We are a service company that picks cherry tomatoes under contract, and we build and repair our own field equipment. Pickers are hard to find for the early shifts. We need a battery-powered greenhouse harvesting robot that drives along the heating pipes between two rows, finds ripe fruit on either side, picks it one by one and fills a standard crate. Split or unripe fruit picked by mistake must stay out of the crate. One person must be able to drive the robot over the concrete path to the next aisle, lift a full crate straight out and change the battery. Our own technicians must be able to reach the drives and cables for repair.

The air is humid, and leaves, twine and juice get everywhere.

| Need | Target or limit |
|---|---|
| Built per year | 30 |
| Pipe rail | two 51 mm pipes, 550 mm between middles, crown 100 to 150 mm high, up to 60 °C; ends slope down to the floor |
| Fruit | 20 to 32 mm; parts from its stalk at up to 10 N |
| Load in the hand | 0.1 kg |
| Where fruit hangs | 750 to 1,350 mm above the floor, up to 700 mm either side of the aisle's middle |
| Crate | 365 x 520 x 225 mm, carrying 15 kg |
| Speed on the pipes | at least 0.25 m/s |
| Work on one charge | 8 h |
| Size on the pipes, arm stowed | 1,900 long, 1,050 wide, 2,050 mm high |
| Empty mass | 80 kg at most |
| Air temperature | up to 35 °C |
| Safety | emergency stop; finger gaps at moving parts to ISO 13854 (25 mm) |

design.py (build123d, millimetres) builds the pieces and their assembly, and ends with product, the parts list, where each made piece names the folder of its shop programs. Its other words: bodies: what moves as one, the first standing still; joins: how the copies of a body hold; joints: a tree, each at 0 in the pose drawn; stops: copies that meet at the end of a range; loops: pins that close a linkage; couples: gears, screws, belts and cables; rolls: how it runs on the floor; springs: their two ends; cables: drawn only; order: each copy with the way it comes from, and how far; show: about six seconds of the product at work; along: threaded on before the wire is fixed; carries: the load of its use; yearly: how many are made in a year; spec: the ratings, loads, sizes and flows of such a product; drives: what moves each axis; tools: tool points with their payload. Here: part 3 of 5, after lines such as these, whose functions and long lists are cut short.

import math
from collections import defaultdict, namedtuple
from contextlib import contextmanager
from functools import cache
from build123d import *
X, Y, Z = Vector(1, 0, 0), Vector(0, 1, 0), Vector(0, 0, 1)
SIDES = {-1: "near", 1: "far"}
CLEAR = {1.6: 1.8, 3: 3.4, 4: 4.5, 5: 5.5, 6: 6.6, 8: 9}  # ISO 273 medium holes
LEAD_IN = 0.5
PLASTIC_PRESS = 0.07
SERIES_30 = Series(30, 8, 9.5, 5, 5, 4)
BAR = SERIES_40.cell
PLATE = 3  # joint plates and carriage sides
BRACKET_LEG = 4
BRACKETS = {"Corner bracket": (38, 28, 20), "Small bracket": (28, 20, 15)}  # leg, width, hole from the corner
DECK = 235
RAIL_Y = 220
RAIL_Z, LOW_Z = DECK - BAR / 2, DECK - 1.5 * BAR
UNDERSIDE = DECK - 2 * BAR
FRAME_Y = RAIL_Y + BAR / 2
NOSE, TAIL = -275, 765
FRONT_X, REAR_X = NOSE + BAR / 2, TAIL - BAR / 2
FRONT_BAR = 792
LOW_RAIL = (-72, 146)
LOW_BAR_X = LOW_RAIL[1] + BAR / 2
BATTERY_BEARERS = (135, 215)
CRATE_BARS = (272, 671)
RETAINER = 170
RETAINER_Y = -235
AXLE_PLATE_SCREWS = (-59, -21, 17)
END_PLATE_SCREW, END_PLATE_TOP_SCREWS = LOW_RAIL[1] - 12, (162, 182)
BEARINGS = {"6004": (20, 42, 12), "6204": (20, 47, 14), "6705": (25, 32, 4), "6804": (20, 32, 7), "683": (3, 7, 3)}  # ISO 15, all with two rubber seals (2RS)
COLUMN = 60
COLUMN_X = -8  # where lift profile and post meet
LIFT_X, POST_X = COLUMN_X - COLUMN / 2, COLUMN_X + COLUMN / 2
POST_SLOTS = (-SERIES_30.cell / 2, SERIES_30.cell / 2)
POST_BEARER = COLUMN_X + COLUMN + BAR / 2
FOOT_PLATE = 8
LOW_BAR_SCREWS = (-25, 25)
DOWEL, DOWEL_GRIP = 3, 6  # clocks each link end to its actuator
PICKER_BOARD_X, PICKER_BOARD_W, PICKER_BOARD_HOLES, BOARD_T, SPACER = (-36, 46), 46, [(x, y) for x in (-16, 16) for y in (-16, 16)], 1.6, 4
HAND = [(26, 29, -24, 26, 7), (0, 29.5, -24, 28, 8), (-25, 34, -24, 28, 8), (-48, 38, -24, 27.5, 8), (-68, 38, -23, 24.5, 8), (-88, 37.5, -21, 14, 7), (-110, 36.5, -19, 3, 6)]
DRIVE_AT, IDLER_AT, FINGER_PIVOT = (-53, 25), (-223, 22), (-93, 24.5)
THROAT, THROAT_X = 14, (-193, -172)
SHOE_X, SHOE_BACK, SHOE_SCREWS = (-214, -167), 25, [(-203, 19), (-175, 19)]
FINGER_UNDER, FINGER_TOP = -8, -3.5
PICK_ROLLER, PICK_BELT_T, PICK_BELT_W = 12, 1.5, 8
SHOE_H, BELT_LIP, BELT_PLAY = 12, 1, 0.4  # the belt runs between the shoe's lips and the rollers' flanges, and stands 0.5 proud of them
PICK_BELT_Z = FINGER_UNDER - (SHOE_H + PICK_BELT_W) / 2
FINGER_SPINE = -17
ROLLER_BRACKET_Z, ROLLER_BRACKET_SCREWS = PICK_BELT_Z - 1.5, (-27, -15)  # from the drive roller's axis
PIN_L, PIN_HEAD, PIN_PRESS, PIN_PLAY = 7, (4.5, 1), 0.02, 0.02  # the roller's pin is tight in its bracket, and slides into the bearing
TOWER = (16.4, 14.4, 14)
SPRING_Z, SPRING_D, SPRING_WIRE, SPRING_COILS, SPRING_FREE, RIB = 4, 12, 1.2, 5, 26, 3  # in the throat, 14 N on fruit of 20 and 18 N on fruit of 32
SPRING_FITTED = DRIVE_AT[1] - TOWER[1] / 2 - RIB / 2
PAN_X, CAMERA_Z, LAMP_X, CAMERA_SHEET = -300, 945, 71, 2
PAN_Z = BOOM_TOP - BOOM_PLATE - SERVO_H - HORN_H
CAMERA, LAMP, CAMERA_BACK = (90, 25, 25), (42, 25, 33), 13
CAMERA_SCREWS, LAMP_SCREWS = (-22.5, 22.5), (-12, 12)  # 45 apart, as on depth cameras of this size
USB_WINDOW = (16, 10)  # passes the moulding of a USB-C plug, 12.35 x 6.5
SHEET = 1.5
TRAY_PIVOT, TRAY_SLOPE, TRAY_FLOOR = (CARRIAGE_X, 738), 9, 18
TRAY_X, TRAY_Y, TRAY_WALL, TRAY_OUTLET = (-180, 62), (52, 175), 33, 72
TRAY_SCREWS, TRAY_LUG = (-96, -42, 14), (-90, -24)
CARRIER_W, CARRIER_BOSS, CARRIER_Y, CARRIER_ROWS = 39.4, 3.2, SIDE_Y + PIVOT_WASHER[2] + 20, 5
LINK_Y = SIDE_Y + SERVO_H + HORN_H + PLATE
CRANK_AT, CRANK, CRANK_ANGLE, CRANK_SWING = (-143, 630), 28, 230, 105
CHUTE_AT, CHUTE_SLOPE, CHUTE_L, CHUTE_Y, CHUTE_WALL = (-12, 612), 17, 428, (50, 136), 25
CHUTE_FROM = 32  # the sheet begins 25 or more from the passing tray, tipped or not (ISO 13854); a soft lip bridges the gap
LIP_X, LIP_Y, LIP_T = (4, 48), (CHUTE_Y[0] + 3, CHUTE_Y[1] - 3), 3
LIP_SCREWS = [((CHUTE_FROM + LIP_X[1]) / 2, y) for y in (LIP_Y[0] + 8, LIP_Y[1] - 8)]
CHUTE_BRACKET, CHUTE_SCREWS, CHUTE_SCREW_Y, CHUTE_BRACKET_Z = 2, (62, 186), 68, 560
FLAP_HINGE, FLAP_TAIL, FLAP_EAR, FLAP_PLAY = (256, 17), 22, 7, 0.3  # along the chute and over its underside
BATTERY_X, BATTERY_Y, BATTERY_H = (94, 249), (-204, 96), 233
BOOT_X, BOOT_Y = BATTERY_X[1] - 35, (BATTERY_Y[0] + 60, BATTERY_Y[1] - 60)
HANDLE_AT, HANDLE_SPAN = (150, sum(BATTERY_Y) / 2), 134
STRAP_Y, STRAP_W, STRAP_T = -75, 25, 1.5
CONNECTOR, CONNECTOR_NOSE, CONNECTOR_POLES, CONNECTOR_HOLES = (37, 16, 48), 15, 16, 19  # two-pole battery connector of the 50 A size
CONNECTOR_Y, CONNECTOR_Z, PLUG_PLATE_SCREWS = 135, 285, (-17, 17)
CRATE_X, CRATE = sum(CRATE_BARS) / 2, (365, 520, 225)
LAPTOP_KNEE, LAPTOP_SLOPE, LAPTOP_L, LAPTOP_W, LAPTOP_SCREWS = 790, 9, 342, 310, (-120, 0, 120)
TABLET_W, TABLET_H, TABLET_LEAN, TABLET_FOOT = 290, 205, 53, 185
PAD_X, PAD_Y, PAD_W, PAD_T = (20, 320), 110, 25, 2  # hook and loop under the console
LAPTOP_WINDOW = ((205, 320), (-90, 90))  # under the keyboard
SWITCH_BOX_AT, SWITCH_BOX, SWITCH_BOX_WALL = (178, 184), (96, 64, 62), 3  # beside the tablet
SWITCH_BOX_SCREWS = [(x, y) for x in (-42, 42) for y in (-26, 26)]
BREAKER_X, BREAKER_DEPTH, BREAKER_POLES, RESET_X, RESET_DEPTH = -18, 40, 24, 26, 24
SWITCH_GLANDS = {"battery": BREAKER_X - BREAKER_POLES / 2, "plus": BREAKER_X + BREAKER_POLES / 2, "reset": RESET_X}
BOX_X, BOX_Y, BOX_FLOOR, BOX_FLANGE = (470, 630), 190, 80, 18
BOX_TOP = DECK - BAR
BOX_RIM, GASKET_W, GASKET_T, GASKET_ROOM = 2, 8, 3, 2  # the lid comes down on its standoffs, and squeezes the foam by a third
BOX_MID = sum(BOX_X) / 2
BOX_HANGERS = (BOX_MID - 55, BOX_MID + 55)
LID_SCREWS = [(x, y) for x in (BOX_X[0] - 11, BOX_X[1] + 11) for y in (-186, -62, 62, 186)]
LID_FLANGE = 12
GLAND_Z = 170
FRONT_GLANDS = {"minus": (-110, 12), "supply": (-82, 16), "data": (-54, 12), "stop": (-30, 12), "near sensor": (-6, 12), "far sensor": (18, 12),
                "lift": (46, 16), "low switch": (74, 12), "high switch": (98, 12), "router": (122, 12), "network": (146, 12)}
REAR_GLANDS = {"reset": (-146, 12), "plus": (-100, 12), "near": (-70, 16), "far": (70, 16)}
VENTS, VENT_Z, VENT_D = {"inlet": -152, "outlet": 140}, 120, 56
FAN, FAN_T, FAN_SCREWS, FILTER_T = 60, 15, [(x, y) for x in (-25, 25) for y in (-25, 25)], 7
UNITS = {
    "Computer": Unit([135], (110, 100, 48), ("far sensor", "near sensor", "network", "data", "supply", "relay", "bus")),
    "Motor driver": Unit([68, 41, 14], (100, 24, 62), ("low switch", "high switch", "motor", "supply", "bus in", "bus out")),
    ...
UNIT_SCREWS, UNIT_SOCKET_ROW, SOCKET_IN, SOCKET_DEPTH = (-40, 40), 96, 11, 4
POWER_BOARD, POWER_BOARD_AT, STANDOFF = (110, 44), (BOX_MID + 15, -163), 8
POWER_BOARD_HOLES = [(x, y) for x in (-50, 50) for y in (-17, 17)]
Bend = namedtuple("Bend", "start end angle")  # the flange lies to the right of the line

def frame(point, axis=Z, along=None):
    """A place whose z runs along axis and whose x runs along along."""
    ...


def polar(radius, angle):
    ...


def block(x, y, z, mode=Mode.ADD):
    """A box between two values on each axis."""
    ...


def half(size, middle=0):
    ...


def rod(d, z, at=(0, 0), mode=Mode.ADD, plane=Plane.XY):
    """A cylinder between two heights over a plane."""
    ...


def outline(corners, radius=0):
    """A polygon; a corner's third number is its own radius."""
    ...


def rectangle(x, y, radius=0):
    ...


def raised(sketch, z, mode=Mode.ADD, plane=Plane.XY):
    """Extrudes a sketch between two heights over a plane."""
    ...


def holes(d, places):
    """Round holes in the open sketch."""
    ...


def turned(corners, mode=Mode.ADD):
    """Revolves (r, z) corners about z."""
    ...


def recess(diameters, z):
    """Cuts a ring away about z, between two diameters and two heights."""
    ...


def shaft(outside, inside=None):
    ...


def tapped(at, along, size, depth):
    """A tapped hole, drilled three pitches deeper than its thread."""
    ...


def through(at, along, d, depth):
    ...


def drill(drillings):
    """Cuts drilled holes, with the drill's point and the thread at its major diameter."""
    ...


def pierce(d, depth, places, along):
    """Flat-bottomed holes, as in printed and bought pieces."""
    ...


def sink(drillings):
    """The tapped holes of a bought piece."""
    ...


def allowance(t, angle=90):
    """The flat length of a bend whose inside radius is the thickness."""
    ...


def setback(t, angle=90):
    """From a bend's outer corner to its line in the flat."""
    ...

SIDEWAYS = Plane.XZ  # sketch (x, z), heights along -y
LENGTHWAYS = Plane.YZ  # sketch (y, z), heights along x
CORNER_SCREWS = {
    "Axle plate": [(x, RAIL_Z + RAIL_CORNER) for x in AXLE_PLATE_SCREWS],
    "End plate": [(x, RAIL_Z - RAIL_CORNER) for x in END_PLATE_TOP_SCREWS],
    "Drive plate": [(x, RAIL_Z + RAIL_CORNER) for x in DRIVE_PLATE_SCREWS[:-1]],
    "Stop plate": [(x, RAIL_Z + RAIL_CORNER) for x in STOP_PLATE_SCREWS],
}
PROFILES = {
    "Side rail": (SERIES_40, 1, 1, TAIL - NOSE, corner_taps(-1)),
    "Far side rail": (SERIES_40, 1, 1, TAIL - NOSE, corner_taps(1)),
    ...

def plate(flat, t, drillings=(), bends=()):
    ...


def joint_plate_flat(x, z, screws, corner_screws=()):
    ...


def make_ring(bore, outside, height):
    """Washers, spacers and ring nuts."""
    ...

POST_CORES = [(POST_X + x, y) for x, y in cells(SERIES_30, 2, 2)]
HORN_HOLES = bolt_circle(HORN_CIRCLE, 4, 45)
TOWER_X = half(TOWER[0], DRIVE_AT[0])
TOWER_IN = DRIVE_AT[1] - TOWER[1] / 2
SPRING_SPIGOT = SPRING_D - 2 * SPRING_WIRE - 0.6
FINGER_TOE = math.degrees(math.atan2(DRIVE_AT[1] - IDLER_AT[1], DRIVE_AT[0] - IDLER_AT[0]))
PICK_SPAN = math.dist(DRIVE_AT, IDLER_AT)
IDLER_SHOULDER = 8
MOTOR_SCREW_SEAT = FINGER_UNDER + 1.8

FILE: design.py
def make_far_finger():
    """A top plate that carries the shoe, a spine between the belt's two runs, an outer guard and the motor's tower.

    Behind the shoe the belt runs free and the spines stand 37 apart, so nothing hard pinches a fruit that overruns.
    """
    along = Plane((*IDLER_AT, 0), polar(1, FINGER_TOE), Z)
    belt, low, edge = PICK_ROLLER / 2 + PICK_BELT_T, PICK_BELT_Z - 1, THROAT / 2 + 2.5
    guard_end, spine = HAND[-1][0] - 2 - IDLER_AT[0], (-4.5, 5.5)
    bracket_screws = [(DRIVE_AT[0] + x, DRIVE_AT[1]) for x in ROLLER_BRACKET_SCREWS]
    with BuildPart() as finger:
        raised(outline([(-6, -5, 4), (PICK_SPAN, -5), (PICK_SPAN, 6), (guard_end, 6), (guard_end, belt + 2.5), (-6, belt + 2.5, 9)]), (FINGER_UNDER, FINGER_TOP), plane=along)
        raised(outline([(IDLER_AT[0], IDLER_AT[1] - 4.5), (THROAT_X[0], edge, 6), (SHOE_X[1], edge, 6), (SHOE_X[1] + 24, IDLER_AT[1]), IDLER_AT]), (FINGER_UNDER, FINGER_TOP))
        raised(rectangle((SHOE_X[1] + BELT_LIP + 1 - IDLER_AT[0], PICK_SPAN - 9), spine, 2), (FINGER_SPINE, FINGER_UNDER), plane=along)
        raised(rectangle((PICK_SPAN + ROLLER_BRACKET_SCREWS[0] - 5, PICK_SPAN - 9), spine, 2), (ROLLER_BRACKET_Z, FINGER_SPINE), plane=along)
        raised(outline([(4, FINGER_TOP), (4, low + 4), (50, low), (guard_end, low - 1), (guard_end, FINGER_TOP)]), (-belt - 2.5, -belt - 1), plane=Plane(along.origin, along.x_dir, -along.y_dir))
        raised(outline([(47, FINGER_TOP), (guard_end, FINGER_TOP + 5), (guard_end, FINGER_TOP)]), (-belt - 2.5, -belt + 2), plane=Plane(along.origin, along.x_dir, -along.y_dir))
        block(TOWER_X, half(TOWER[1], DRIVE_AT[1]), (FINGER_UNDER, TOWER[2]))
        rod(SPRING_SPIGOT, (-DRIVE_AT[1], 1.5 - TOWER_IN), (DRIVE_AT[0], SPRING_Z), plane=SIDEWAYS)
        block(half(12.4, DRIVE_AT[0]), half(10.4, DRIVE_AT[1]), (FINGER_TOP, TOWER[2]), Mode.SUBTRACT)
        rod(4.2, (FINGER_UNDER, FINGER_TOP), DRIVE_AT, Mode.SUBTRACT)
        for x in half(9, DRIVE_AT[0]):
            rod(CLEAR[1.6], (FINGER_UNDER, FINGER_TOP), (x, DRIVE_AT[1]), Mode.SUBTRACT)
            rod(3.3, (FINGER_UNDER, MOTOR_SCREW_SEAT), (x, DRIVE_AT[1]), Mode.SUBTRACT)
        rod(5.3, (low, FINGER_TOP), FINGER_PIVOT, Mode.SUBTRACT)
        rod(9, (FINGER_TOP, FINGER_TOP + 2), IDLER_AT)
        rod(4, (FINGER_UNDER, FINGER_TOP + 2), IDLER_AT, Mode.SUBTRACT)
        pierce(4, PICK_BELT_W, [(x, y, FINGER_UNDER) for x, y in SHOE_SCREWS], Z)
        pierce(4, 7.5, [(x, y, ROLLER_BRACKET_Z) for x, y in bracket_screws], Z)
    return finger.part


def make_near_finger():
    with BuildPart() as finger:
        add(mirror(make_far_finger(), Plane.XZ, mode=Mode.PRIVATE))
    return finger.part


PICK_MOTOR_TAPS = [tapped((x, 0, 0), Z, 1.6, 3) for x in half(9)]


def make_picker_motor():
    """12 mm gearmotor; z = 0 is its face, and its shaft points down."""
    with BuildPart() as motor:
        block(half(12), half(10), (0, 9))
        with BuildSketch(Plane.XY.offset(9)):
            Circle(6)
            Rectangle(12, 10, mode=Mode.INTERSECT)
        extrude(amount=15)
        rod(4, (-0.7, 0))
        rod(3.05, (-0.7, 6.1), mode=Mode.SUBTRACT)
        sink(PICK_MOTOR_TAPS)
    return motor.part


def make_picker_motor_shaft():
    with BuildPart() as spindle:
        rod(3, (-10, 6))
        block((1, 2), half(3), (-10, -2), Mode.SUBTRACT)
    return spindle.part


# Picker rollers: z = 0 is the belt's lower edge; it runs between two flanges
PICK_FLANGE, PICK_ROLLER_TOP = PICK_ROLLER + 2 * BELT_LIP, PICK_BELT_W + 1.5
PICK_ROLLER_LINE = [(PICK_FLANGE / 2, -1), (PICK_FLANGE / 2, PICK_ROLLER_TOP)]
PICK_TRACK = ((PICK_ROLLER, PICK_FLANGE), (0, PICK_BELT_W + BELT_PLAY))
IDLER_HEAD = FINGER_UNDER - IDLER_SHOULDER - PICK_BELT_Z + 0.2
PICK_BEARING = BEARINGS["683"]
PICK_SEAT = PICK_BEARING[1] - 0.01  # a press fit: the outer ring turns under the belt's pull
PICK_DRIVE_BORE = [(PICK_SEAT / 2 + 0.3, -1), (PICK_SEAT / 2, -0.7), (PICK_SEAT / 2, PICK_BEARING[2] - 1), (2.75, PICK_BEARING[2] - 1), (2.75, 3), (1.5, 3), (1.5, PICK_ROLLER_TOP)]
PICK_IDLER_BORE = [(3.75, -1), (3.75, IDLER_HEAD), (2.05, IDLER_HEAD), (2.05, PICK_ROLLER_TOP)]
PICK_SET_SCREW = 6.5
PICK_ROLLER_TAP = [tapped((PICK_ROLLER / 2, 0, PICK_SET_SCREW), -X, 3, PICK_ROLLER + 1.5)]


def make_picker_roller():
    with BuildPart() as roller:
        shaft(PICK_ROLLER_LINE, PICK_DRIVE_BORE)
        recess(*PICK_TRACK)
        drill(PICK_ROLLER_TAP)
    return roller.part


def make_picker_idler():
    with BuildPart() as idler:
        shaft(PICK_ROLLER_LINE, PICK_IDLER_BORE)
        recess(*PICK_TRACK)
    return idler.part


ROLLER_BRACKET_HOLE = [through((0, 0, PLATE), -Z, PICK_BEARING[0], PLATE + 2)]


def roller_bracket_flat():
    """Its pin carries the bearing in the drive roller's free end, which takes three quarters of the belt's pull off the motor."""
    with BuildSketch() as flat:
        with Locations((ROLLER_BRACKET_SCREWS[0] / 2, 0)):
            SlotCenterToCenter(-ROLLER_BRACKET_SCREWS[0], 9)
        holes(CLEAR[3], [(x, 0) for x in ROLLER_BRACKET_SCREWS])
    return flat.sketch


def make_roller_bracket():
    return plate(roller_bracket_flat(), PLATE, ROLLER_BRACKET_HOLE)


PIN_SEAT, PIN_JOURNAL = PICK_BEARING[0] + PIN_PRESS, PICK_BEARING[0] - PIN_PLAY
ROLLER_PIN_LINE = [(PIN_HEAD[0] / 2, -PIN_HEAD[1]), (PIN_HEAD[0] / 2, 0), (PIN_SEAT / 2, 0), (PIN_SEAT / 2, PLATE - LEAD_IN), (PIN_JOURNAL / 2, PLATE), (PIN_JOURNAL / 2, PIN_L - LEAD_IN), (PIN_JOURNAL / 2 - LEAD_IN, PIN_L)]


def make_roller_pin():
    with BuildPart() as pin:
        shaft(ROLLER_PIN_LINE)
    return pin.part


# Belt and shoe are drawn for the far finger about the belt's middle, and turned over for the near one
def belt_outline(thickness=0):
    """The belt's way round idler, shoe and drive roller."""
    r = PICK_ROLLER / 2
    with BuildSketch(mode=Mode.PRIVATE) as shape:
        add(outline([IDLER_AT, *((x, THROAT / 2 + PICK_BELT_T + r) for x in THROAT_X), DRIVE_AT]))
        offset(amount=r + thickness)
    return shape.sketch


def make_picker_belt():  # drawn as it lies, stretched by 2.5% to 7.5 N a run
    with BuildPart() as belt:
        raised(belt_outline(PICK_BELT_T) - belt_outline(), half(PICK_BELT_W))
    return belt.part


SHOE_HOLES = [through((x, y, SHOE_H / 2), -Z, CLEAR[3], SHOE_H) for x, y in SHOE_SCREWS]
SHOE_TRACK = half(PICK_BELT_W + BELT_PLAY)


def shoe_outline(lip=0):
    with BuildSketch(mode=Mode.PRIVATE) as shape:
        add(belt_outline())
        add(rectangle(SHOE_X, (0, SHOE_BACK)), mode=Mode.INTERSECT)
        fillet([v for v in shape.vertices() if round(v.X, 2) in SHOE_X], 2)
        if lip:
            offset(amount=lip)
    return shape.sketch


def make_belt_shoe():
    """Gives the belt its flare and its throat; the belt slides on it with a tenth of the grip, and its two lips take the fruit's pull up and down."""
    with BuildPart() as shoe:
        raised(shoe_outline(), SHOE_TRACK)
        for z in zip(half(SHOE_H), SHOE_TRACK):
            raised(shoe_outline(BELT_LIP), sorted(z))
        drill(SHOE_HOLES)
    return shoe.part


def make_finger_spring():
    return make_ring(SPRING_D - 2 * SPRING_WIRE, SPRING_D, SPRING_FITTED)


# ---------------------------------------------------------------- Camera unit: x and z count from the pan axis and the lenses
CAMERA_BAR = 2 * LAMP_X + LAMP[0]
CAMERA_BEND_Y = CAMERA_BACK + CAMERA_SHEET - setback(CAMERA_SHEET)
CAMERA_BENDS = [Bend((CAMERA_BAR / 2, CAMERA_BEND_Y), (-CAMERA_BAR / 2, CAMERA_BEND_Y), -90)]
CAMERA_BAR_SCREWS = [*CAMERA_SCREWS, *(s * LAMP_X + x for s in SIDES for x in LAMP_SCREWS)]


def camera_bracket_flat():
    lenses = CAMERA_BEND_Y - setback(CAMERA_SHEET) + PAN_Z - CAMERA_Z
    with BuildSketch() as flat:
        add(outline([(-30, -14), (30, -14), (50, 2), (CAMERA_BAR / 2, 2), (CAMERA_BAR / 2, lenses + 14), (-CAMERA_BAR / 2, lenses + 14), (-CAMERA_BAR / 2, 2), (-50, 2)], 3))
        holes(CLEAR[3], [*HORN_HOLES, *((x, lenses) for x in CAMERA_BAR_SCREWS)])
        holes(10, [(s * LAMP_X, lenses) for s in SIDES])
        add(rectangle(half(USB_WINDOW[0]), half(USB_WINDOW[1], lenses), 3), mode=Mode.SUBTRACT)
    return flat.sketch


def make_camera_bracket():
    return plate(camera_bracket_flat(), CAMERA_SHEET, bends=CAMERA_BENDS)


CAMERA_TAPS = [tapped((x, 0, 0), Z, 3, 6) for x in CAMERA_SCREWS]
LAMP_TAPS = [tapped((x, 0, 0), Z, 3, 9) for x in LAMP_SCREWS]


def make_camera():
    """Stereo depth camera; z = 0 is its back."""
    with BuildPart() as camera:
        raised(rectangle(half(CAMERA[0]), half(CAMERA[2]), 9), (0, CAMERA[1]))
        raised(rectangle(half(CAMERA[0] - 4), half(CAMERA[2] - 4), 7), (CAMERA[1] - 0.6, CAMERA[1]), Mode.SUBTRACT)
        for x, d in ((-32, 8), (-11, 10), (18, 8), (32, 7)):
            rod(d, (CAMERA[1] - 3, CAMERA[1]), (x, 0), Mode.SUBTRACT)
        raised(rectangle(half(8.4), half(2.6), 1.2), (0, 6.5), Mode.SUBTRACT)  # USB-C socket
        sink(CAMERA_TAPS)
    return camera.part


def make_lamp():
    with BuildPart() as lamp:
        raised(rectangle(half(LAMP[0]), half(LAMP[2]), 3), (0, LAMP[1]))
        raised(rectangle(half(LAMP[0] - 4), half(LAMP[2] - 4), 1), (LAMP[1] - 1, LAMP[1]), Mode.SUBTRACT)
        add(make_lamp_lens(), mode=Mode.SUBTRACT)
        for x in (-18, -6, 6, 18):
            block(half(2.5, x), half(LAMP[2]), (0, 12), Mode.SUBTRACT)
        sink(LAMP_TAPS)
    return lamp.part


def make_lamp_lens():
    with BuildPart() as lens:
        raised(rectangle(half(LAMP[0] - 2), half(LAMP[2] - 2), 2), (LAMP[1] - 3, LAMP[1] - 1))
    return lens.part


# ---------------------------------------------------------------- Trays and chute
def tray_pattern(s):
    """The flat and the bends of the tray on side s: two long walls, a slit front wall, and a slanted rear wall that leads the fruit to the outlet."""
    back, zone = setback(SHEET), allowance(SHEET) / 2
    x0, x1, y0, y1 = TRAY_X[0] + back, TRAY_X[1] - back, TRAY_Y[0] + back, TRAY_Y[1] - back
    leg, gap, middle = TRAY_WALL - back, zone + 1, (y0 + y1) / 2
    outlet, step, inset = y0 + TRAY_OUTLET, gap * math.sqrt(0.5), gap * math.tan(math.radians(22.5))
    knee = x1 - (y1 - outlet)
    walls = [((x0 + gap, y0), (x1 - gap, y0)), ((x1 - step, outlet + step), (knee + step, y1 - step)), ((knee - gap, y1), (x0 + gap, y1)), ((x0, y1 - gap), (x0, middle + 1.5)), ((x0, middle - 1.5), (x0, y0 + gap))]
    floor = [(x0 + gap, y0 + gap), (x1 - gap, y0 + gap), (x1 - gap, outlet - inset), (knee - inset, y1 - gap), (x0 + gap, y1 - gap)]
    bends = [Bend(*[(x, s * y) for x, y in wall][::s], 90) for wall in walls]
    with BuildSketch() as flat:
        add(outline([(x, s * y) for x, y in floor][::s]))
        for start, end, _ in bends:
            out = (Vector(end) - Vector(start)).normalized().cross(Z)
            a, b = Vector(start), Vector(end)
            add(outline([(p.X, p.Y, r) for p, r in ((a - out * (gap + 1), 0), (a + out * leg, 4), (b + out * leg, 4), (b - out * (gap + 1), 0))]))
        holes(CLEAR[3], [(x, s * (CARRIER_Y + CARRIER_ROWS)) for x in TRAY_SCREWS])
    return flat.sketch, bends


def make_near_tray():
    flat, bends = tray_pattern(-1)
    return plate(flat, SHEET, bends=bends)


def make_far_tray():
    flat, bends = tray_pattern(1)
    return plate(flat, SHEET, bends=bends)

def make_tray_carrier():
    """Under the tray, from its pivot to the lug that the link lifts; it fits either side."""
    (lx, lz), lug = TRAY_LUG, LINK_Y - CARRIER_Y
    with BuildPart() as carrier:
        with BuildSketch(SIDEWAYS):
            add(outline([(24, TRAY_FLOOR), (-108, TRAY_FLOOR), (-108, 8), (lx - 6, lz - 8, 6), (lx + 8, lz - 8, 6), (-40, 4, 10), (-16, -11, 8), (8, -11, 9), (24, 8)]))
            add(outline([(-98, 7), (lx, lz + 9), (-56, 7)], 3), mode=Mode.SUBTRACT)
        extrude(amount=CARRIER_W / 2 - CARRIER_BOSS, both=True)
        rod(16, half(CARRIER_W), plane=SIDEWAYS)
        rod(10, (-lug, lug), TRAY_LUG, plane=SIDEWAYS)
        rod(8.3, half(CARRIER_W), mode=Mode.SUBTRACT, plane=SIDEWAYS)
        for s in SIDES:
            pierce(4, 7.5, [(x, s * CARRIER_ROWS, TRAY_FLOOR) for x in TRAY_SCREWS], -Z)
            pierce(4, 7.5, [(lx, s * lug, lz)], -Y * s)
    return carrier.part


def lever_flat(length, ends):
    with BuildSketch() as flat:
        for x, d in zip((0, length), ends):
            with Locations((x, 0)):
                Circle(d / 2)
        lean = math.degrees(math.acos((ends[0] - ends[1]) / 2 / length))
        (ax, ay), (bx, by) = polar(ends[0] / 2, lean), polar(ends[1] / 2, lean)
        Polygon((ax, -ay), (length + bx, -by), (length + bx, by), (ax, ay), align=None)
    return flat.sketch


CRANK_TAP = [tapped((CRANK, 0, PLATE), -Z, 3, PLATE + 1)]


def crank_flat():
    with BuildSketch() as flat:
        add(lever_flat(CRANK, (24, 12)))
        holes(CLEAR[3], HORN_HOLES)
    return flat.sketch


def make_tray_crank():
    return plate(crank_flat(), PLATE, CRANK_TAP)


TRAY_FRAME = Pos(TRAY_PIVOT[0], 0, TRAY_PIVOT[1]) * Rot(0, -TRAY_SLOPE, 0)
LUG_AT = (TRAY_FRAME * Pos(TRAY_LUG[0], 0, TRAY_LUG[1])).position
CRANK_PIN = Vector(CRANK_AT[0] + polar(CRANK, CRANK_ANGLE)[0], 0, CRANK_AT[1] + polar(CRANK, CRANK_ANGLE)[1])
TRAY_LINK = (LUG_AT - CRANK_PIN).length


def tray_link_flat():
    with BuildSketch() as flat:
        add(lever_flat(TRAY_LINK, (14, 14)))
        holes(4.25, [(0, 0), (TRAY_LINK, 0)])
    return flat.sketch


def make_tray_link():
    return plate(tray_link_flat(), PLATE)


CHUTE_FRAME = Pos(CHUTE_AT[0], 0, CHUTE_AT[1]) * Rot(0, CHUTE_SLOPE, 0)
FLAP_X, FLAP_Y = (FLAP_HINGE[0] - FLAP_TAIL, CHUTE_L), (CHUTE_Y[0] - FLAP_PLAY - SHEET, CHUTE_Y[1] + FLAP_PLAY + SHEET)


def trough_bends(x, y):
    near, far = y[0] + setback(SHEET), y[1] - setback(SHEET)
    return [Bend((x[0], near), (x[1], near), 90), Bend((x[1], far), (x[0], far), 90)]


def up_the_walls(y, height):
    """Where a height over a trough's underside lies in its flat, on the near and on the far wall."""
    return y[0] + 2 * setback(SHEET) - height, y[1] - 2 * setback(SHEET) + height


CHUTE_BENDS, FLAP_BENDS = trough_bends((CHUTE_FROM, FLAP_HINGE[0]), CHUTE_Y), trough_bends(FLAP_X, FLAP_Y)


def chute_flat():
    """Its floor ends under the flap's hinge; its walls run on as ears."""
    end, ear = FLAP_HINGE[0], FLAP_HINGE[0] + FLAP_EAR
    side = [(end, 5, 0), (ear, FLAP_HINGE[1] - 5, 3), (ear, CHUTE_WALL, 6), (CHUTE_FROM, CHUTE_WALL, 6)]
    near, far = ([(x, up_the_walls(CHUTE_Y, z)[k], r) for x, z, r in side] for k in (0, 1))
    with BuildSketch() as flat:
        add(outline(near[::-1] + far))
        holes(CLEAR[4], [*((x, CHUTE_SCREW_Y) for x in CHUTE_SCREWS), *LIP_SCREWS])
        holes(6.3, [(end, y) for y in up_the_walls(CHUTE_Y, FLAP_HINGE[1])])
    return flat.sketch


def make_chute():
    return plate(chute_flat(), SHEET, bends=CHUTE_BENDS)


def chute_lip_flat():
    """Carries the fruit from the tray to the chute's floor, and folds away from a finger."""
    with BuildSketch() as flat:
        add(rectangle(LIP_X, LIP_Y, 3))
        holes(CLEAR[4], LIP_SCREWS)
    return flat.sketch


def make_chute_lip():
    return plate(chute_lip_flat(), LIP_T)


def chute_flap_flat():
    """The chute's end over the crate. Its tail bears under the chute's floor; folded back by hand, it lets the crate lift straight out."""
    with BuildSketch() as flat:
        add(rectangle(FLAP_X, up_the_walls(FLAP_Y, CHUTE_WALL), 6))
        holes(4.2, [(FLAP_HINGE[0], y) for y in up_the_walls(FLAP_Y, FLAP_HINGE[1] + SHEET)])
    return flat.sketch


def make_chute_flap():
    return plate(chute_flap_flat(), SHEET, bends=FLAP_BENDS)


# The chute bracket is drawn along the chute: its flange lies under the floor, its web on the post
CHUTE_WEB = (LIP_X[1] + 2, 222)
CHUTE_BRACKET_LINE = COLUMN / 2 + setback(CHUTE_BRACKET)
CHUTE_BRACKET_BENDS = [Bend((CHUTE_WEB[0], CHUTE_BRACKET_LINE), (CHUTE_WEB[1], CHUTE_BRACKET_LINE), -90)]


def chute_bracket_flat():
    def on_web(x, z):
        p = (CHUTE_FRAME.inverse() * Pos(x, 0, z)).position
        return p.X, CHUTE_BRACKET_LINE + setback(CHUTE_BRACKET) + p.Z

    edge = CHUTE_BRACKET_LINE - 6
    with BuildSketch() as flat:
        add(outline([(CHUTE_WEB[1], CHUTE_SCREW_Y + 12, 4), (CHUTE_WEB[0], CHUTE_SCREW_Y + 12, 4), (CHUTE_WEB[0], edge), (*on_web(COLUMN_X + 4, CHUTE_BRACKET_Z + 20), 4), (*on_web(COLUMN_X + 4, 535), 4), (*on_web(190, 535), 4), (CHUTE_WEB[1], edge)]))
        holes(CLEAR[6], [on_web(POST_X + x, CHUTE_BRACKET_Z) for x in POST_SLOTS])
        holes(5.4, [(x, CHUTE_SCREW_Y) for x in CHUTE_SCREWS])
    return flat.sketch


def make_chute_bracket():
    return plate(chute_bracket_flat(), CHUTE_BRACKET, bends=CHUTE_BRACKET_BENDS)


# ---------------------------------------------------------------- Battery, crate, console and control box
def anchor(at, z=0, mode=Mode.ADD):
    """The headed stud by which the handle and the terminals sit in the battery's lid."""
    rod(6, (z - 3, z), at, mode)
    rod(10, (z - 6, z - 3), at, mode)


def make_battery():
    (x0, x1), (y0, y1), c = BATTERY_X, BATTERY_Y, 20

    def plan(inset):
        a, b, f, g = x0 + inset, x1 - inset, y0 + inset, y1 - inset
        return outline([(a + c, f), (b - c, f), (b, f + c), (b, g - c), (b - c, g), (a + c, g), (a, g - c), (a, f + c)], 4)

    with BuildPart() as battery:
        raised(plan(2), (0, BATTERY_H - 34))
        raised(plan(0), (0, 12))
        raised(plan(0), (BATTERY_H - 34, BATTERY_H - 10))
        raised(plan(8), (BATTERY_H - 10, BATTERY_H - 4))
        raised(plan(22), (BATTERY_H - 4, BATTERY_H))
        for x in (x0 + 50, x1 - 50):
            for y in (y0, y1):
                block(half(4, x), half(8, y), (12, BATTERY_H - 34), Mode.SUBTRACT)
        for y in (y0 + 60, y0 + 100, y1 - 100, y1 - 60):
            for x in (x0, x1):
                block(half(8, x), half(4, y), (12, BATTERY_H - 34), Mode.SUBTRACT)
        for at in (*((BOOT_X, y) for y in BOOT_Y), *((HANDLE_AT[0], y) for y in half(HANDLE_SPAN, HANDLE_AT[1]))):
            anchor(at, BATTERY_H, Mode.SUBTRACT)
    return battery.part


def make_battery_handle():
    with BuildPart() as handle:
        foot = HANDLE_SPAN / 2
        raised(outline([(-foot - 4, 0), (-38, 58, 16), (38, 58, 16), (foot + 4, 0), (foot - 4, 0), (35, 52, 12), (-35, 52, 12), (4 - foot, 0)]), half(28), plane=LENGTHWAYS)
        for y in half(HANDLE_SPAN):
            anchor((0, y))
    return handle.part


def make_terminal_boot():
    with BuildPart() as boot:
        turned([(0, 0), (12, 0), (11, 16, 4), (0, 16)])
        anchor((0, 0))
    return boot.part


# The battery's connector: z = 0 is the socket's foot, and y counts from the plug plate
CONNECTOR_SCREWS = [(x, 20) for x in half(CONNECTOR_HOLES)]
CONNECTOR_MOUTH = CONNECTOR[2] - CONNECTOR_NOSE


def connector_nose(grow=0):
    """One corner is cut off, so that it goes in one way round only."""
    (x0, x1), (y0, y1) = half(CONNECTOR[0] - 4 + grow), half(CONNECTOR[1] - 4 + grow, CONNECTOR[1] / 2)
    return outline([(x0, y0), (x1, y0), (x1, y1 - 4), (x1 - 4, y1), (x0, y1)], 1)


def make_battery_socket():
    with BuildPart() as housing:
        raised(rectangle(half(CONNECTOR[0]), (0, CONNECTOR[1]), 2), (0, CONNECTOR[2]))
        raised(connector_nose(), (CONNECTOR_MOUTH, CONNECTOR[2]), Mode.SUBTRACT)
        pierce(CLEAR[3], CONNECTOR[1], [(x, 0, z) for x, z in CONNECTOR_SCREWS], Y)
    return housing.part


def make_battery_plug():  # the grip of its sprung contacts is drawn as a press fit
    """Ends the pack's two leads. Pulled up by hand, it frees the pack, or goes onto the charger."""
    with BuildPart() as housing:
        raised(rectangle(half(CONNECTOR[0]), (0, CONNECTOR[1]), 2), (CONNECTOR[2], CONNECTOR[2] + CONNECTOR_MOUTH))
        raised(connector_nose(PLASTIC_PRESS), (CONNECTOR_MOUTH + LEAD_IN, CONNECTOR[2]))
        chamfer(housing.faces().sort_by(Axis.Z)[0].edges(), LEAD_IN)
    return housing.part


PLUG_PLATE_TAPS = [tapped((x, CONNECTOR_Z + z, PLATE), -Z, 3, PLATE + 1) for x, z in CONNECTOR_SCREWS]


def plug_plate_flat():
    return joint_plate_flat(half(50), (RAIL_Z - 12, CONNECTOR_Z + CONNECTOR_MOUTH), [(x, RAIL_Z) for x in PLUG_PLATE_SCREWS])


def make_plug_plate():
    return plate(plug_plate_flat(), PLATE, PLUG_PLATE_TAPS)


def make_battery_strap():  # its cam buckle is left off
    """Round the battery and the three bars under it."""
    (x0, x1), top = BATTERY_X, DECK + BATTERY_H
    inside = outline([(x0, DECK), (BATTERY_BEARERS[0] - BAR / 2, DECK - BAR), (LOW_BAR_X - BAR / 2, UNDERSIDE), (LOW_BAR_X + BAR / 2, UNDERSIDE), (BATTERY_BEARERS[1] + BAR / 2, DECK - BAR), (x1, DECK),
                      (x1, top - 10), (x1 - 8, top - 4), (x1 - 22, top), (x0 + 22, top), (x0 + 8, top - 4), (x0, top - 10)])
    with BuildPart() as strap:
        with BuildSketch(SIDEWAYS):
            add(inside)
            offset(amount=STRAP_T)
            add(inside, mode=Mode.SUBTRACT)
        extrude(amount=STRAP_W / 2, both=True)
    return strap.part


def make_crate():
    """A harvest crate with slotted panels; its ribs run up between the two flanges of its rim."""
    (w, length, h), wall = CRATE, 2.5
    bw, bl, band = w - 24, length - 28, h - 34
    with BuildPart() as crate:
        raised(rectangle(half(bw), half(bl), 24), (0, h))
        for z in ((band, band + 3), (h - 5, h)):
            raised(rectangle(half(w), half(length), 30), z)
        raised(rectangle(half(bw + 8), half(bl + 8), 28), (4, 14))
        for z in (76, 128):
            raised(rectangle(half(bw + 8), half(bl + 8), 28) - rectangle(half(120), half(length)), (z, z + 3))
        for s in SIDES:
            for x in (-140, -112, -60, 60, 112, 140):
                raised(outline([(s * (bl / 2 - 1), 10), (s * (bl / 2 + 4), 10), (s * (length / 2 - 2), band + 1), (s * (length / 2 - 2), h - 1), (s * (bl / 2 - 1), h - 1)]), half(4, x), plane=LENGTHWAYS)
            for y in (-210, -160, -80, 0, 80, 160, 210):
                raised(outline([(s * (bw / 2 - 1), 10), (s * (bw / 2 + 4), 10), (s * (w / 2 - 2), band + 1), (s * (w / 2 - 2), h - 1), (s * (bw / 2 - 1), h - 1)]), half(4, y), plane=SIDEWAYS)
            block(half(84), (s * (bl / 2 - 1), s * (bl / 2 + 3)), (76, 79))
        raised(rectangle(half(bw - 2 * wall), half(bl - 2 * wall), 22), (4, h), Mode.SUBTRACT)
        with BuildSketch(SIDEWAYS):
            with Locations(*((s * x, z) for s in SIDES for x in (72, 86, 100) for z in (46, 103))):
                Rectangle(6, 40)
        extrude(amount=length, both=True, mode=Mode.SUBTRACT)
    return crate.part


LAPTOP_LINE = LAPTOP_KNEE - PLATE * math.tan(math.radians(LAPTOP_SLOPE / 2)) + allowance(PLATE, LAPTOP_SLOPE) / 2
LAPTOP_BENDS = [Bend((LAPTOP_LINE, -LAPTOP_W / 2), (LAPTOP_LINE, LAPTOP_W / 2), LAPTOP_SLOPE)]


def laptop_tray_flat():
    """An ear on its far side is the switch box's floor."""
    knee = 2 * LAPTOP_LINE - LAPTOP_KNEE
    box_x, box_y = knee + SWITCH_BOX_AT[0], SWITCH_BOX_AT[1]
    with BuildSketch() as flat:
        add(rectangle((TAIL - BAR, LAPTOP_KNEE + LAPTOP_L), half(LAPTOP_W), 8))
        add(rectangle(half(SWITCH_BOX[0] + 4, box_x), (0, box_y + SWITCH_BOX[1] / 2 + 2), 8))
        add(Pos(knee, 0) * rectangle(*LAPTOP_WINDOW, 8), mode=Mode.SUBTRACT)
        holes(CLEAR[6], [(REAR_X, y) for y in LAPTOP_SCREWS])
        holes(CLEAR[3], [(box_x + x, box_y + y) for x, y in SWITCH_BOX_SCREWS])
        holes(12.3, [(box_x + x, box_y) for x in SWITCH_GLANDS.values()])
    return flat.sketch


def make_laptop_tray():
    return plate(laptop_tray_flat(), PLATE, bends=LAPTOP_BENDS)


SWITCH_PANEL = SWITCH_BOX[2] - SWITCH_BOX_WALL


def make_switch_box():
    """A hood with the main switch and the reset button on top: at the operator's hand, and behind wheels, lift and arm."""
    (length, width, height), wall = SWITCH_BOX, SWITCH_BOX_WALL
    with BuildPart() as hood:
        raised(rectangle(half(length), half(width), 6), (0, height))
        fillet(hood.faces().sort_by(Axis.Z)[-1].edges(), 2)
        raised(rectangle(half(length - 2 * wall), half(width - 2 * wall), 3), (0, SWITCH_PANEL), Mode.SUBTRACT)
        for at in SWITCH_BOX_SCREWS:
            rod(10, (0, 12), at)
        pierce(4, 7.5, [(x, y, 0) for x, y in SWITCH_BOX_SCREWS], Z)
        pierce(16.4, wall, [(x, 0, SWITCH_PANEL) for x in (BREAKER_X, RESET_X)], Z)
    return hood.part


# Tablet, kickstand and keyboard: x runs up the tray's slope
def on_tablet(up, out=0):
    (ax, az), (bx, bz) = polar(up, 180 - TABLET_LEAN), polar(out, 90 - TABLET_LEAN)
    return TABLET_FOOT + ax + bx, az + bz


def make_console_pad():
    with BuildPart() as pad:
        raised(rectangle(PAD_X, half(PAD_W), 3), (-PAD_T, 0))
    return pad.part


def make_tablet():
    with BuildPart() as tablet:
        raised(outline([on_tablet(0), on_tablet(0, 9), on_tablet(TABLET_H, 9), on_tablet(TABLET_H)]), half(TABLET_W), plane=SIDEWAYS)
        raised(outline([on_tablet(12, 8.5), on_tablet(12, 10), on_tablet(TABLET_H - 12, 10), on_tablet(TABLET_H - 12, 8.5)]), half(TABLET_W - 24), Mode.SUBTRACT, SIDEWAYS)
    return tablet.part


def make_kickstand():
    with BuildPart() as stand:
        raised(outline([(22, 0), (26, 0), on_tablet(132), on_tablet(135)]), half(TABLET_W), plane=SIDEWAYS)
    return stand.part


def make_keyboard():
    start = on_tablet(0, 9)[0]
    with BuildPart() as keyboard:
        raised(rectangle((start, LAPTOP_L - 4), half(TABLET_W), 5), (0, 12))
        with Locations((start + 74, 0, 12)):
            with GridLocations(20, 20, 6, 13):
                Box(16, 16, 4)
    return keyboard.part


# The box is a folded trough; its two ends and its rim are welded on all round, so that air comes in only through the filter
BOX_INSIDE, BOX_WALL_TOP = ((BOX_X[0] + SHEET, BOX_X[1] - SHEET), half(2 * (BOX_Y - SHEET))), BOX_TOP - BOX_RIM
BOX_LINES = (BOX_X[0] + setback(SHEET), BOX_X[1] - setback(SHEET))
BOX_BENDS = [Bend((x, -s * BOX_INSIDE[1][1]), (x, s * BOX_INSIDE[1][1]), 90) for x, s in zip(BOX_LINES, SIDES)]
LID = ((BOX_X[0] - BOX_FLANGE, BOX_X[1] + BOX_FLANGE), half(2 * (BOX_Y + GASKET_W)))
UNIT_HOLES = [(BOX_MID + x, y) for u in UNITS.values() for y in u.rows for x in UNIT_SCREWS]
STANDOFF_HOLES = [(POWER_BOARD_AT[0] + x, POWER_BOARD_AT[1] + y) for x, y in POWER_BOARD_HOLES]


def control_box_flat():
    def on_walls(z):
        return [x + s * (z - BOX_FLOOR - setback(SHEET)) for x, s in zip(BOX_LINES, SIDES)]

    with BuildSketch() as flat:
        add(rectangle(on_walls(BOX_WALL_TOP), BOX_INSIDE[1]))
        holes(CLEAR[4], UNIT_HOLES)
        holes(4.2, STANDOFF_HOLES)
        for x, glands in zip(on_walls(GLAND_Z), (FRONT_GLANDS, REAR_GLANDS)):
            for y, size in glands.values():
                holes(size + 0.3, [(x, y)])
        vents = [(on_walls(VENT_Z)[0], y) for y in VENTS.values()]
        holes(VENT_D, vents)
        holes(CLEAR[4], [(x + dx, y + dy) for x, y in vents for dx, dy in FAN_SCREWS])
    return flat.sketch


def make_control_box():
    return plate(control_box_flat(), SHEET, bends=BOX_BENDS)


def box_end_flat():
    return outline([(BOX_X[0], BOX_FLOOR, 2 * SHEET), (BOX_X[1], BOX_FLOOR, 2 * SHEET), (BOX_X[1], BOX_WALL_TOP), (BOX_X[0], BOX_WALL_TOP)])


def make_box_end():
    return plate(box_end_flat(), SHEET)


def box_rim_flat():
    """The gasket's seat, with two ears that hang under the side rails."""
    with BuildSketch() as flat:
        add(rectangle(*LID, 4))
        add(rectangle((BOX_HANGERS[0] - 12, BOX_HANGERS[1] + 12), half(2 * (FRAME_Y - 4)), 4))
        add(rectangle(*BOX_INSIDE, 2), mode=Mode.SUBTRACT)
        holes(7.1, LID_SCREWS)
        holes(CLEAR[6], [(x, s * RAIL_Y) for x in BOX_HANGERS for s in SIDES])
    return flat.sketch


def make_box_rim():
    return plate(box_rim_flat(), BOX_RIM)


def box_gasket_flat():
    with BuildSketch() as flat:
        add(rectangle(*((a - GASKET_W, b + GASKET_W) for a, b in BOX_INSIDE), GASKET_W))
        add(rectangle(*BOX_INSIDE, 2), mode=Mode.SUBTRACT)
    return flat.sketch


def make_box_gasket():
    return plate(box_gasket_flat(), GASKET_T)


LID_BENDS = trough_bends(*LID)


def box_lid_flat():
    """The side rails leave no room for screws at its two ends; folded up, these stay straight and keep the gasket squeezed."""
    with BuildSketch() as flat:
        add(rectangle(LID[0], up_the_walls(LID[1], LID_FLANGE), 4))
        holes(CLEAR[4], LID_SCREWS)
    return flat.sketch


def make_box_lid():
    return plate(box_lid_flat(), SHEET, bends=LID_BENDS)


UNIT_TAPS = [tapped((x, 0, 0), Z, 4, 8) for x in UNIT_SCREWS]


def socket_x(name, socket):
    names = UNITS[name].sockets
    return UNIT_SOCKET_ROW * ((names.index(socket) + 0.5) / len(names) - 0.5)


def make_unit(name):
    """A cased unit with a row of keyed sockets along its top."""
    _, (length, width, height), sockets = UNITS[name]
    with BuildPart() as unit:
        raised(rectangle(half(length), half(width), 2), (0, height))
        for each in sockets:
            block(half(10, socket_x(name, each)), half(10, SOCKET_IN - width / 2), (height - SOCKET_DEPTH, height), Mode.SUBTRACT)
        if name == "Computer":
            with Locations((0, 12, height)):
                with GridLocations(1, 8, 1, 8):
                    Box(length, 4, 20, mode=Mode.SUBTRACT)
        sink(UNIT_TAPS)
    return unit.part


def make_fan():  # its blades are left off
    """A frame, and the motor's hub on four struts."""
    with BuildPart() as fan:
        raised(rectangle(half(FAN), half(FAN), 4), (0, FAN_T))
        recess((26, VENT_D + 1), (0, FAN_T))
        for k in range(2):
            raised(rectangle(half(FAN - 1), half(3)), (FAN_T - 2, FAN_T), plane=Plane.XY.rotated((0, 0, 90 * k)))
        rod(26, (0, 1), mode=Mode.SUBTRACT)
        pierce(CLEAR[4], FAN_T, [(x, y, 0) for x, y in FAN_SCREWS], Z)
    return fan.part


def make_vent_filter():  # the mat behind its slots is left off
    with BuildPart() as guard:
        raised(rectangle(half(FAN + 4), half(FAN + 4), 4), (0, FILTER_T))
        rod(VENT_D, (0, FILTER_T - 2), mode=Mode.SUBTRACT)
        with BuildSketch():
            with GridLocations(1, 6, 1, 9):
                Rectangle(VENT_D, 4)
            Circle(VENT_D / 2, mode=Mode.INTERSECT)
        extrude(amount=FILTER_T, mode=Mode.SUBTRACT)
        pierce(CLEAR[4], FILTER_T, [(x, y, 0) for x, y in FAN_SCREWS], Z)
    return guard.part


def make_breaker():
    with BuildPart() as breaker:
        block(half(BREAKER_POLES + 6), half(24), (-BREAKER_DEPTH, 0))
        rod(16, (0, 12))
        rod(11, (12, 22))
    return breaker.part


def make_reset_button():
    with BuildPart() as button:
        turned([(0, -RESET_DEPTH), (10, -RESET_DEPTH), (10, 0), (8, 0), (8, 12), (6, 12), (6, 16, 1.5), (0, 16)])
    return button.part


def make_power_board():
    with BuildPart() as board:
        with BuildSketch():
            Rectangle(*POWER_BOARD)
            holes(3.2, POWER_BOARD_HOLES)
        extrude(amount=BOARD_T)
    return board.part


# ---------------------------------------------------------------- Standard parts
BUTTON_HEADS = {3: (5.7, 1.65, 2), 4: (7.6, 2.2, 2.5), 5: (9.5, 2.75, 3), 6: (10.5, 3.3, 4), 8: (14, 4.4, 5)}  # ISO 7380: across, high, key
CAP_HEADS = {1.6: (3, 1.6, 1.5), 3: (5.5, 3, 2.5), 4: (7, 4, 3), 5: (8.5, 5, 4), 6: (10, 6, 5)}  # ISO 4762
SHOULDER_SCREWS = {"4x4": (4, 4, 3, 4, 7, 2), "4x8": (4, 8, 3, 4, 7, 2), "5x14": (5, 14, 4, 5, 9, 2.5), "6x2": (6, 2, 4, 8, 10, 2.5), "8x40": (8, 40, 6, 11, 13, 5.5)}  # shoulder, its length, thread, its length, head, its height


def socket(key, z):
    with BuildSketch(mode=Mode.PRIVATE) as hexagon:
        RegularPolygon(key / 2, 6, major_radius=False)
    raised(hexagon.sketch, z, Mode.SUBTRACT)


def make_button_screw(d, length):
    across, high, key = BUTTON_HEADS[d]
    with BuildPart() as screw:
        turned([(0, -length), (d / 2, -length), (d / 2, 0), (across / 2, 0), (across / 2, 0.2 * high), (0.4 * across, 0.65 * high), (0.62 * key, high), (0, high)])
        socket(key, (0.4 * high, high))
    return screw.part


def make_cap_screw(d, length):
    across, high, key = CAP_HEADS[d]
    with BuildPart() as screw:
        rod(d, (-length, 0))
        rod(across, (0, high))
        socket(key, (0.45 * high, high))
    return screw.part


def make_shoulder_screw(size):
    """z = 0 is the face of the shoulder that bears on the work."""
    d, length, thread, reach, across, high = SHOULDER_SCREWS[size]
    with BuildPart() as screw:
        rod(thread, (-reach, 0))
        rod(d, (0, length))
        rod(across, (length, length + high))
        socket(d / 2, (length + 0.4 * high, length + high))
    return screw.part


def make_set_screw(d, length):
    with BuildPart() as screw:
        rod(d, (-length, 0))
        socket(d / 2, (-0.4 * length, 0))
    return screw.part


def make_insert(d, length):
    with BuildPart() as insert:
        rod(d + 1, (-length, 0))
        rod(d, (-length, 0), mode=Mode.SUBTRACT)
    return insert.part


def make_clinch_nut():
    with BuildPart() as nut:
        turned([(2, -0.9), (2.7, -0.9), (2.7, 0), (3.95, 0), (3.95, 2), (2, 2)])
    return nut.part


def make_hex_nut(d, across, high):
    with BuildPart() as nut:
        with BuildSketch():
            RegularPolygon(across / 2, 6, major_radius=False)
            holes(d, [(0, 0)])
        extrude(amount=high)
    return nut.part


def make_cable_bush():  # its barbs are drawn as a press fit
    with BuildPart() as bush:
        turned([(4, -2), (5 + PLASTIC_PRESS / 2, -2), (5 + PLASTIC_PRESS / 2, 0), (6, 0), (6, 1), (4, 1)])
    return bush.part


GLANDS = {12: (7, 15, 16.7, 22), 16: (10, 19, 21.2, 25)}  # bore, across flats, cap, height


def make_gland(size):
    bore, across, cap, high = GLANDS[size]
    neck = size / 2 - 0.4
    with BuildPart() as gland:
        add(make_hex_nut(bore, across, 3.5))
        turned([(bore / 2, -8), (size / 2, -8), (size / 2, 0), (neck, 0), (neck, 5.5), (cap / 2, 5.5), (cap / 2, high - 6), (neck, high), (bore / 2, high)])
    return gland.part


def make_lock_nut():
    with BuildPart() as nut:
        add(make_hex_nut(4, 7, 3.2))
        turned([(2, 3.2), (3.3, 3.2), (2.8, 5), (2, 5)])
    return nut.part


def make_dowel(length):
    with BuildPart() as dowel:
        rod(DOWEL, (0, length))
        chamfer(dowel.edges().filter_by(GeomType.CIRCLE), 0.1 * DOWEL)
    return dowel.part


# ---------------------------------------------------------------- Putting it together
# Every copy is placed once below, in the order of assembly; that also gives its body and its step.
PLACES, BODIES, JOINS, ORDER = defaultdict(list), {"frame": []}, [], []
BENCHES = [ORDER]
Bar = namedtuple("Bar", "name axis nuts")


def placed(piece, places, body="frame"):
    names = []
    for place in places if isinstance(places, list) else [places]:
        PLACES[piece].append(place)
        names.append(f"{piece}-{len(PLACES[piece])}")
    BODIES.setdefault(body, []).extend(names)
    return names


def step(names, way=None, travel=60, **how):
    BENCHES[-1].append({"put": names, **({"from": way, "travel": travel} if way is not None else {}), **how})
    return names[0]


def fit(piece, places, way=None, travel=60, body="frame", **how):
    return step(placed(piece, places, body), way, travel, **how)


def screw(piece, points, way, body="frame", travel=None):
    """Screws whose heads bear at the points, facing way; those into metal go in with threadlocker."""
    return fit(piece, [frame(p, way) for p in points], way, travel or int(piece.rpartition("x")[2]) + 8, body)


def pressed(piece, points, way, into, body="frame"):
    names = placed(piece, [frame(p, way) for p in points], body)
    step(names, way, 10)
    JOINS.extend([name, into, "press"] for name in names)


@contextmanager
def bench(name, way=None, travel=60, **how):
    """What is fitted inside is built aside, and then brought in as one."""
    BENCHES.append([])
    yield
    ORDER.append({"group": name, "steps": BENCHES.pop()})
    step(["@" + name], way, travel, **how)


def lay(piece, start, axis, way, along=None, travel=60):
    """A slotted profile, with the T-nuts that later screws need slid in from its end."""
    length = PROFILES[piece][3]
    name, nuts = placed(piece, frame(start, axis, along))[0], []
    with bench(name + " with nuts", way, travel):
        step([name])
        BENCHES[-1].append({"put": nuts, "from": axis, "travel": length + 20})
    return Bar(name, axis, nuts)


def bolt(bar, points, way, grip, travel=None):
    """M6 screws through grip into T-nuts under the points of a bar's face."""
    bar.nuts.extend(placed("T-nut", [frame(p, way, bar.axis) for p in points]))
    length = next(n for n in (10, 12, 16, 50) if n - grip >= 7)
    screw(f"{'Cap' if length > 16 else 'Button'} screw M6x{length}", [Vector(p) + way * grip for p in points], way, travel=travel)


def corner(point, a, a_face, b, b_face, piece="Corner bracket"):
    """A bracket in the corner between a face of bar a and a face of bar b; without b, its screw goes into a tapped end."""
    leg, _, hole = BRACKETS[piece]
    fit(piece, frame(point, a_face, b_face), *(((a_face + b_face).normalized(), 14) if b else (a_face, 60)))
    bolt(a, [Vector(point) + b_face * hole], a_face, BRACKET_LEG, leg)
    if b:
        bolt(b, [Vector(point) + a_face * hole], b_face, BRACKET_LEG, leg)
    else:
        screw("Button screw M6x16", [Vector(point) + a_face * hole + b_face * BRACKET_LEG], b_face)


def beside(s, inner, t, x=0, z=0):
    """A plate drawn in side view, on side s, with its inner face that far from the middle."""
    return frame((x, s * inner + (t if s > 0 else 0), z), -Y, X)


def corner_screws(piece, s, grip):
    screw("Button screw M4x16", [(x, s * (FRAME_Y + grip), z) for x, z in CORNER_SCREWS[piece]], Y * s)


def fit_glands(size, points, way, grip, along):
    """Cable glands on the face of a wall, and their nuts behind it."""
    fit(f"Cable gland M{size}", [frame(p, way, along) for p in points], way, 20)
    fit(f"Gland nut M{size}", [frame(p - way * grip, -way, along) for p in points], -way, 20)


def on(place, points, z=0):
    return [(place * Pos(x, y, z)).position for x, y in points]


def unit(*parts):
    return [name for piece, place, body in parts for name in placed(piece, place, body)]


def fit_servo(place, way, body, turns, horn=None):
    names = unit(("Servo", place, body), ("Servo horn", horn or place, turns))
    step(names, way, 50)
    return names


# The frame
INSIDE = RAIL_Y - BAR / 2
rails = {-1: lay("Side rail", (NOSE, -RAIL_Y, RAIL_Z), X, None, Y)}
members = {POST_BEARER: lay("Cross member", (POST_BEARER, -INSIDE, RAIL_Z), Y, Y, X)}
rails[1] = lay("Far side rail", (NOSE, RAIL_Y, RAIL_Z), X, Y, Y)
for x, face in ((POST_BEARER, -1), *((x, 1) for x in BATTERY_BEARERS), (REAR_X, -1)):
    members[x] = members.get(x) or lay("Cross member", (x, -INSIDE, RAIL_Z), Y, Z, X)
    for s in SIDES:
        corner((x + face * BAR / 2, s * INSIDE, RAIL_Z), members[x], X * face, rails[s], -Y * s)
    if x == POST_BEARER:
        post = lay("Post", (POST_X, 0, UNDERSIDE), Z, -X, X)
        for s in SIDES:
            corner((POST_X + COLUMN / 2, s * COLUMN / 2, RAIL_Z), post, Y * s, members[x], -X, "Small bracket")
        for y in POST_SLOTS:
            for z, face in ((DECK, Z), (DECK - BAR, -Z)):
                corner((POST_X + COLUMN / 2, y, z), post, X, members[x], face)
front_bar = lay("Front bar", (FRONT_X, -FRONT_BAR / 2, LOW_Z), Y, -X, X)
for s in SIDES:
    for y, face in ((FRAME_Y, s), (INSIDE, -s)):
        corner((FRONT_X, s * y, DECK - BAR), front_bar, Z, rails[s], Y * face)
    JOINS.append([fit("End cap", frame((FRONT_X, s * FRONT_BAR / 2, LOW_Z), Y * s, X), Y * s, 20), front_bar.name, "press"])
low_rails = {}
for s in SIDES:
    low_rails[s] = lay("Lower rail", (LOW_RAIL[0], s * RAIL_Y, LOW_Z), X, Y * s, Y)
    fit("Axle plate", beside(s, FRAME_Y, PLATE), Y * s)
    for bar, z in ((rails[s], RAIL_Z), (low_rails[s], LOW_Z)):
        bolt(bar, [(x, s * FRAME_Y, z) for x in AXLE_PLATE_SCREWS], Y * s, PLATE)
    corner_screws("Axle plate", s, PLATE)
low_bar = lay("Deck bar", (LOW_BAR_X, -FRAME_Y, LOW_Z), Y, X, X)
for s in SIDES:
    fit("End plate", beside(s, FRAME_Y, PLATE), Y * s)
    bolt(low_rails[s], [(END_PLATE_SCREW, s * FRAME_Y, LOW_Z)], Y * s, PLATE)
    screw("Button screw M8x20", [(LOW_BAR_X, s * (FRAME_Y + PLATE), LOW_Z)], Y * s)
    corner_screws("End plate", s, PLATE)
fit("Foot plate", Pos(0, 0, UNDERSIDE - FOOT_PLATE), -Z)
screw("Button screw M6x25", [(x, y, UNDERSIDE - FOOT_PLATE) for x, y in POST_CORES], -Z)
bolt(low_bar, [(LOW_BAR_X, y, UNDERSIDE) for y in LOW_BAR_SCREWS], -Z, FOOT_PLATE)
retainer = lay("Battery retainer", (POST_BEARER, RETAINER_Y, DECK + 1.5 * SERIES_30.cell), Y, Z, -X)
corner((POST_BEARER - SERIES_30.cell / 2, -RAIL_Y, DECK), rails[-1], Z, retainer, -X, "Small bracket")
corner((POST_BEARER, RETAINER_Y + RETAINER, DECK), members[POST_BEARER], Z, None, Y, "Small bracket")
crate_bars = [lay("Deck bar", (x, -FRAME_Y, DECK + BAR / 2), Y, Z, X) for x in CRATE_BARS]
for s in SIDES:
    corner((CRATE_BARS[0] - BAR / 2, s * RAIL_Y, DECK), rails[s], Z, crate_bars[0], -X)
    corner((CRATE_BARS[1], s * INSIDE, DECK), rails[s], -Y * s, crate_bars[1], -Z)
rear_bar = lay("Deck bar", (REAR_X, -FRAME_Y, DECK + BAR / 2), Y, Z, X)
PLUG_PLATE_AT = frame((BATTERY_BEARERS[1] + BAR / 2, CONNECTOR_Y, 0), X, Y)
CONNECTOR_AT = frame(PLUG_PLATE_AT.position + (PLATE, 0, CONNECTOR_Z), Z, -Y)
with bench("battery socket", Z, 100):
    fit("Plug plate", PLUG_PLATE_AT)
    battery_socket = fit("Battery socket", CONNECTOR_AT, X, 20)
    screw("Button screw M3x20", on(PLUG_PLATE_AT, [(x, CONNECTOR_Z + z) for x, z in CONNECTOR_SCREWS], PLATE + CONNECTOR[1]), X)
bolt(members[BATTERY_BEARERS[1]], on(PLUG_PLATE_AT, [(x, RAIL_Z) for x in PLUG_PLATE_SCREWS]), X, PLATE)

# The control box
with bench("control box", -Z, 70):
    box = fit("Control box", Pos(0, 0, BOX_FLOOR))
    box_ends = [fit("Box end", beside(s, BOX_Y - SHEET, SHEET), Y * s, 20) for s in SIDES]
    box_rim = fit("Box rim", Pos(0, 0, BOX_WALL_TOP), Z, 20)
    JOINS.extend([[box_rim, box, "weld"], *([end, other, "weld"] for end in box_ends for other in (box, box_rim))])
    for piece, points, z, into in (("Standoff", STANDOFF_HOLES, BOX_FLOOR, box), ("Lid standoff", LID_SCREWS, BOX_WALL_TOP, box_rim)):
        standoffs = placed(piece, [Pos(x, y, z) for x, y in points])
        step(standoffs, -Z, 12)
        JOINS.extend([name, into, "press"] for name in standoffs)
    for x, way, glands in ((BOX_X[0], -X, FRONT_GLANDS), (BOX_X[1], X, REAR_GLANDS)):
        for size in sorted({size for _, size in glands.values()}):
            fit_glands(size, [Vector(x, y, GLAND_Z) for y, each in glands.values() if each == size], way, SHEET, Z)
    for vent, length, grip in (("inlet", 30, SHEET + FAN_T), ("outlet", 16, SHEET)):
        vent_at = frame((BOX_X[0], VENTS[vent], VENT_Z), -X, Y)
        fit("Vent filter", vent_at, -X, 20)
        screw(f"Cap screw M4x{length}", on(vent_at, FAN_SCREWS, FILTER_T), -X)
        if vent == "inlet":
            fit("Fan", vent_at * frame((0, 0, -SHEET), -Z, X), path=[[30, 0, 0], [0, 0, 120]])
        fit("Lock nut", [frame(p, X, Y) for p in on(vent_at, FAN_SCREWS, -grip)], X, 12)
    fit("Power board", Pos(*POWER_BOARD_AT, BOX_FLOOR + STANDOFF), Z, 120)
    screw("Button screw M3x6", [(x, y, BOX_FLOOR + STANDOFF + BOARD_T) for x, y in STANDOFF_HOLES], Z)
    for name, each in UNITS.items():
        fit(name, [Pos(BOX_MID, y, BOX_FLOOR + SHEET) for y in each.rows], Z, 120)
    screw("Button screw M4x8", [(x, y, BOX_FLOOR) for x, y in UNIT_HOLES], -Z)
    JOINS.append([fit("Box gasket", Pos(0, 0, BOX_TOP), Z, 20), box_rim, "glue"])
    fit("Box lid", Pos(0, 0, BOX_TOP + GASKET_ROOM), Z)
    screw("Button screw M4x8", [(x, y, BOX_TOP + GASKET_ROOM + SHEET) for x, y in LID_SCREWS], Z)
for s in SIDES:
    bolt(rails[s], [(x, s * RAIL_Y, BOX_TOP) for x in BOX_HANGERS], -Z, BOX_RIM)

# Wheels
DRIVES, TYRES = {}, {}
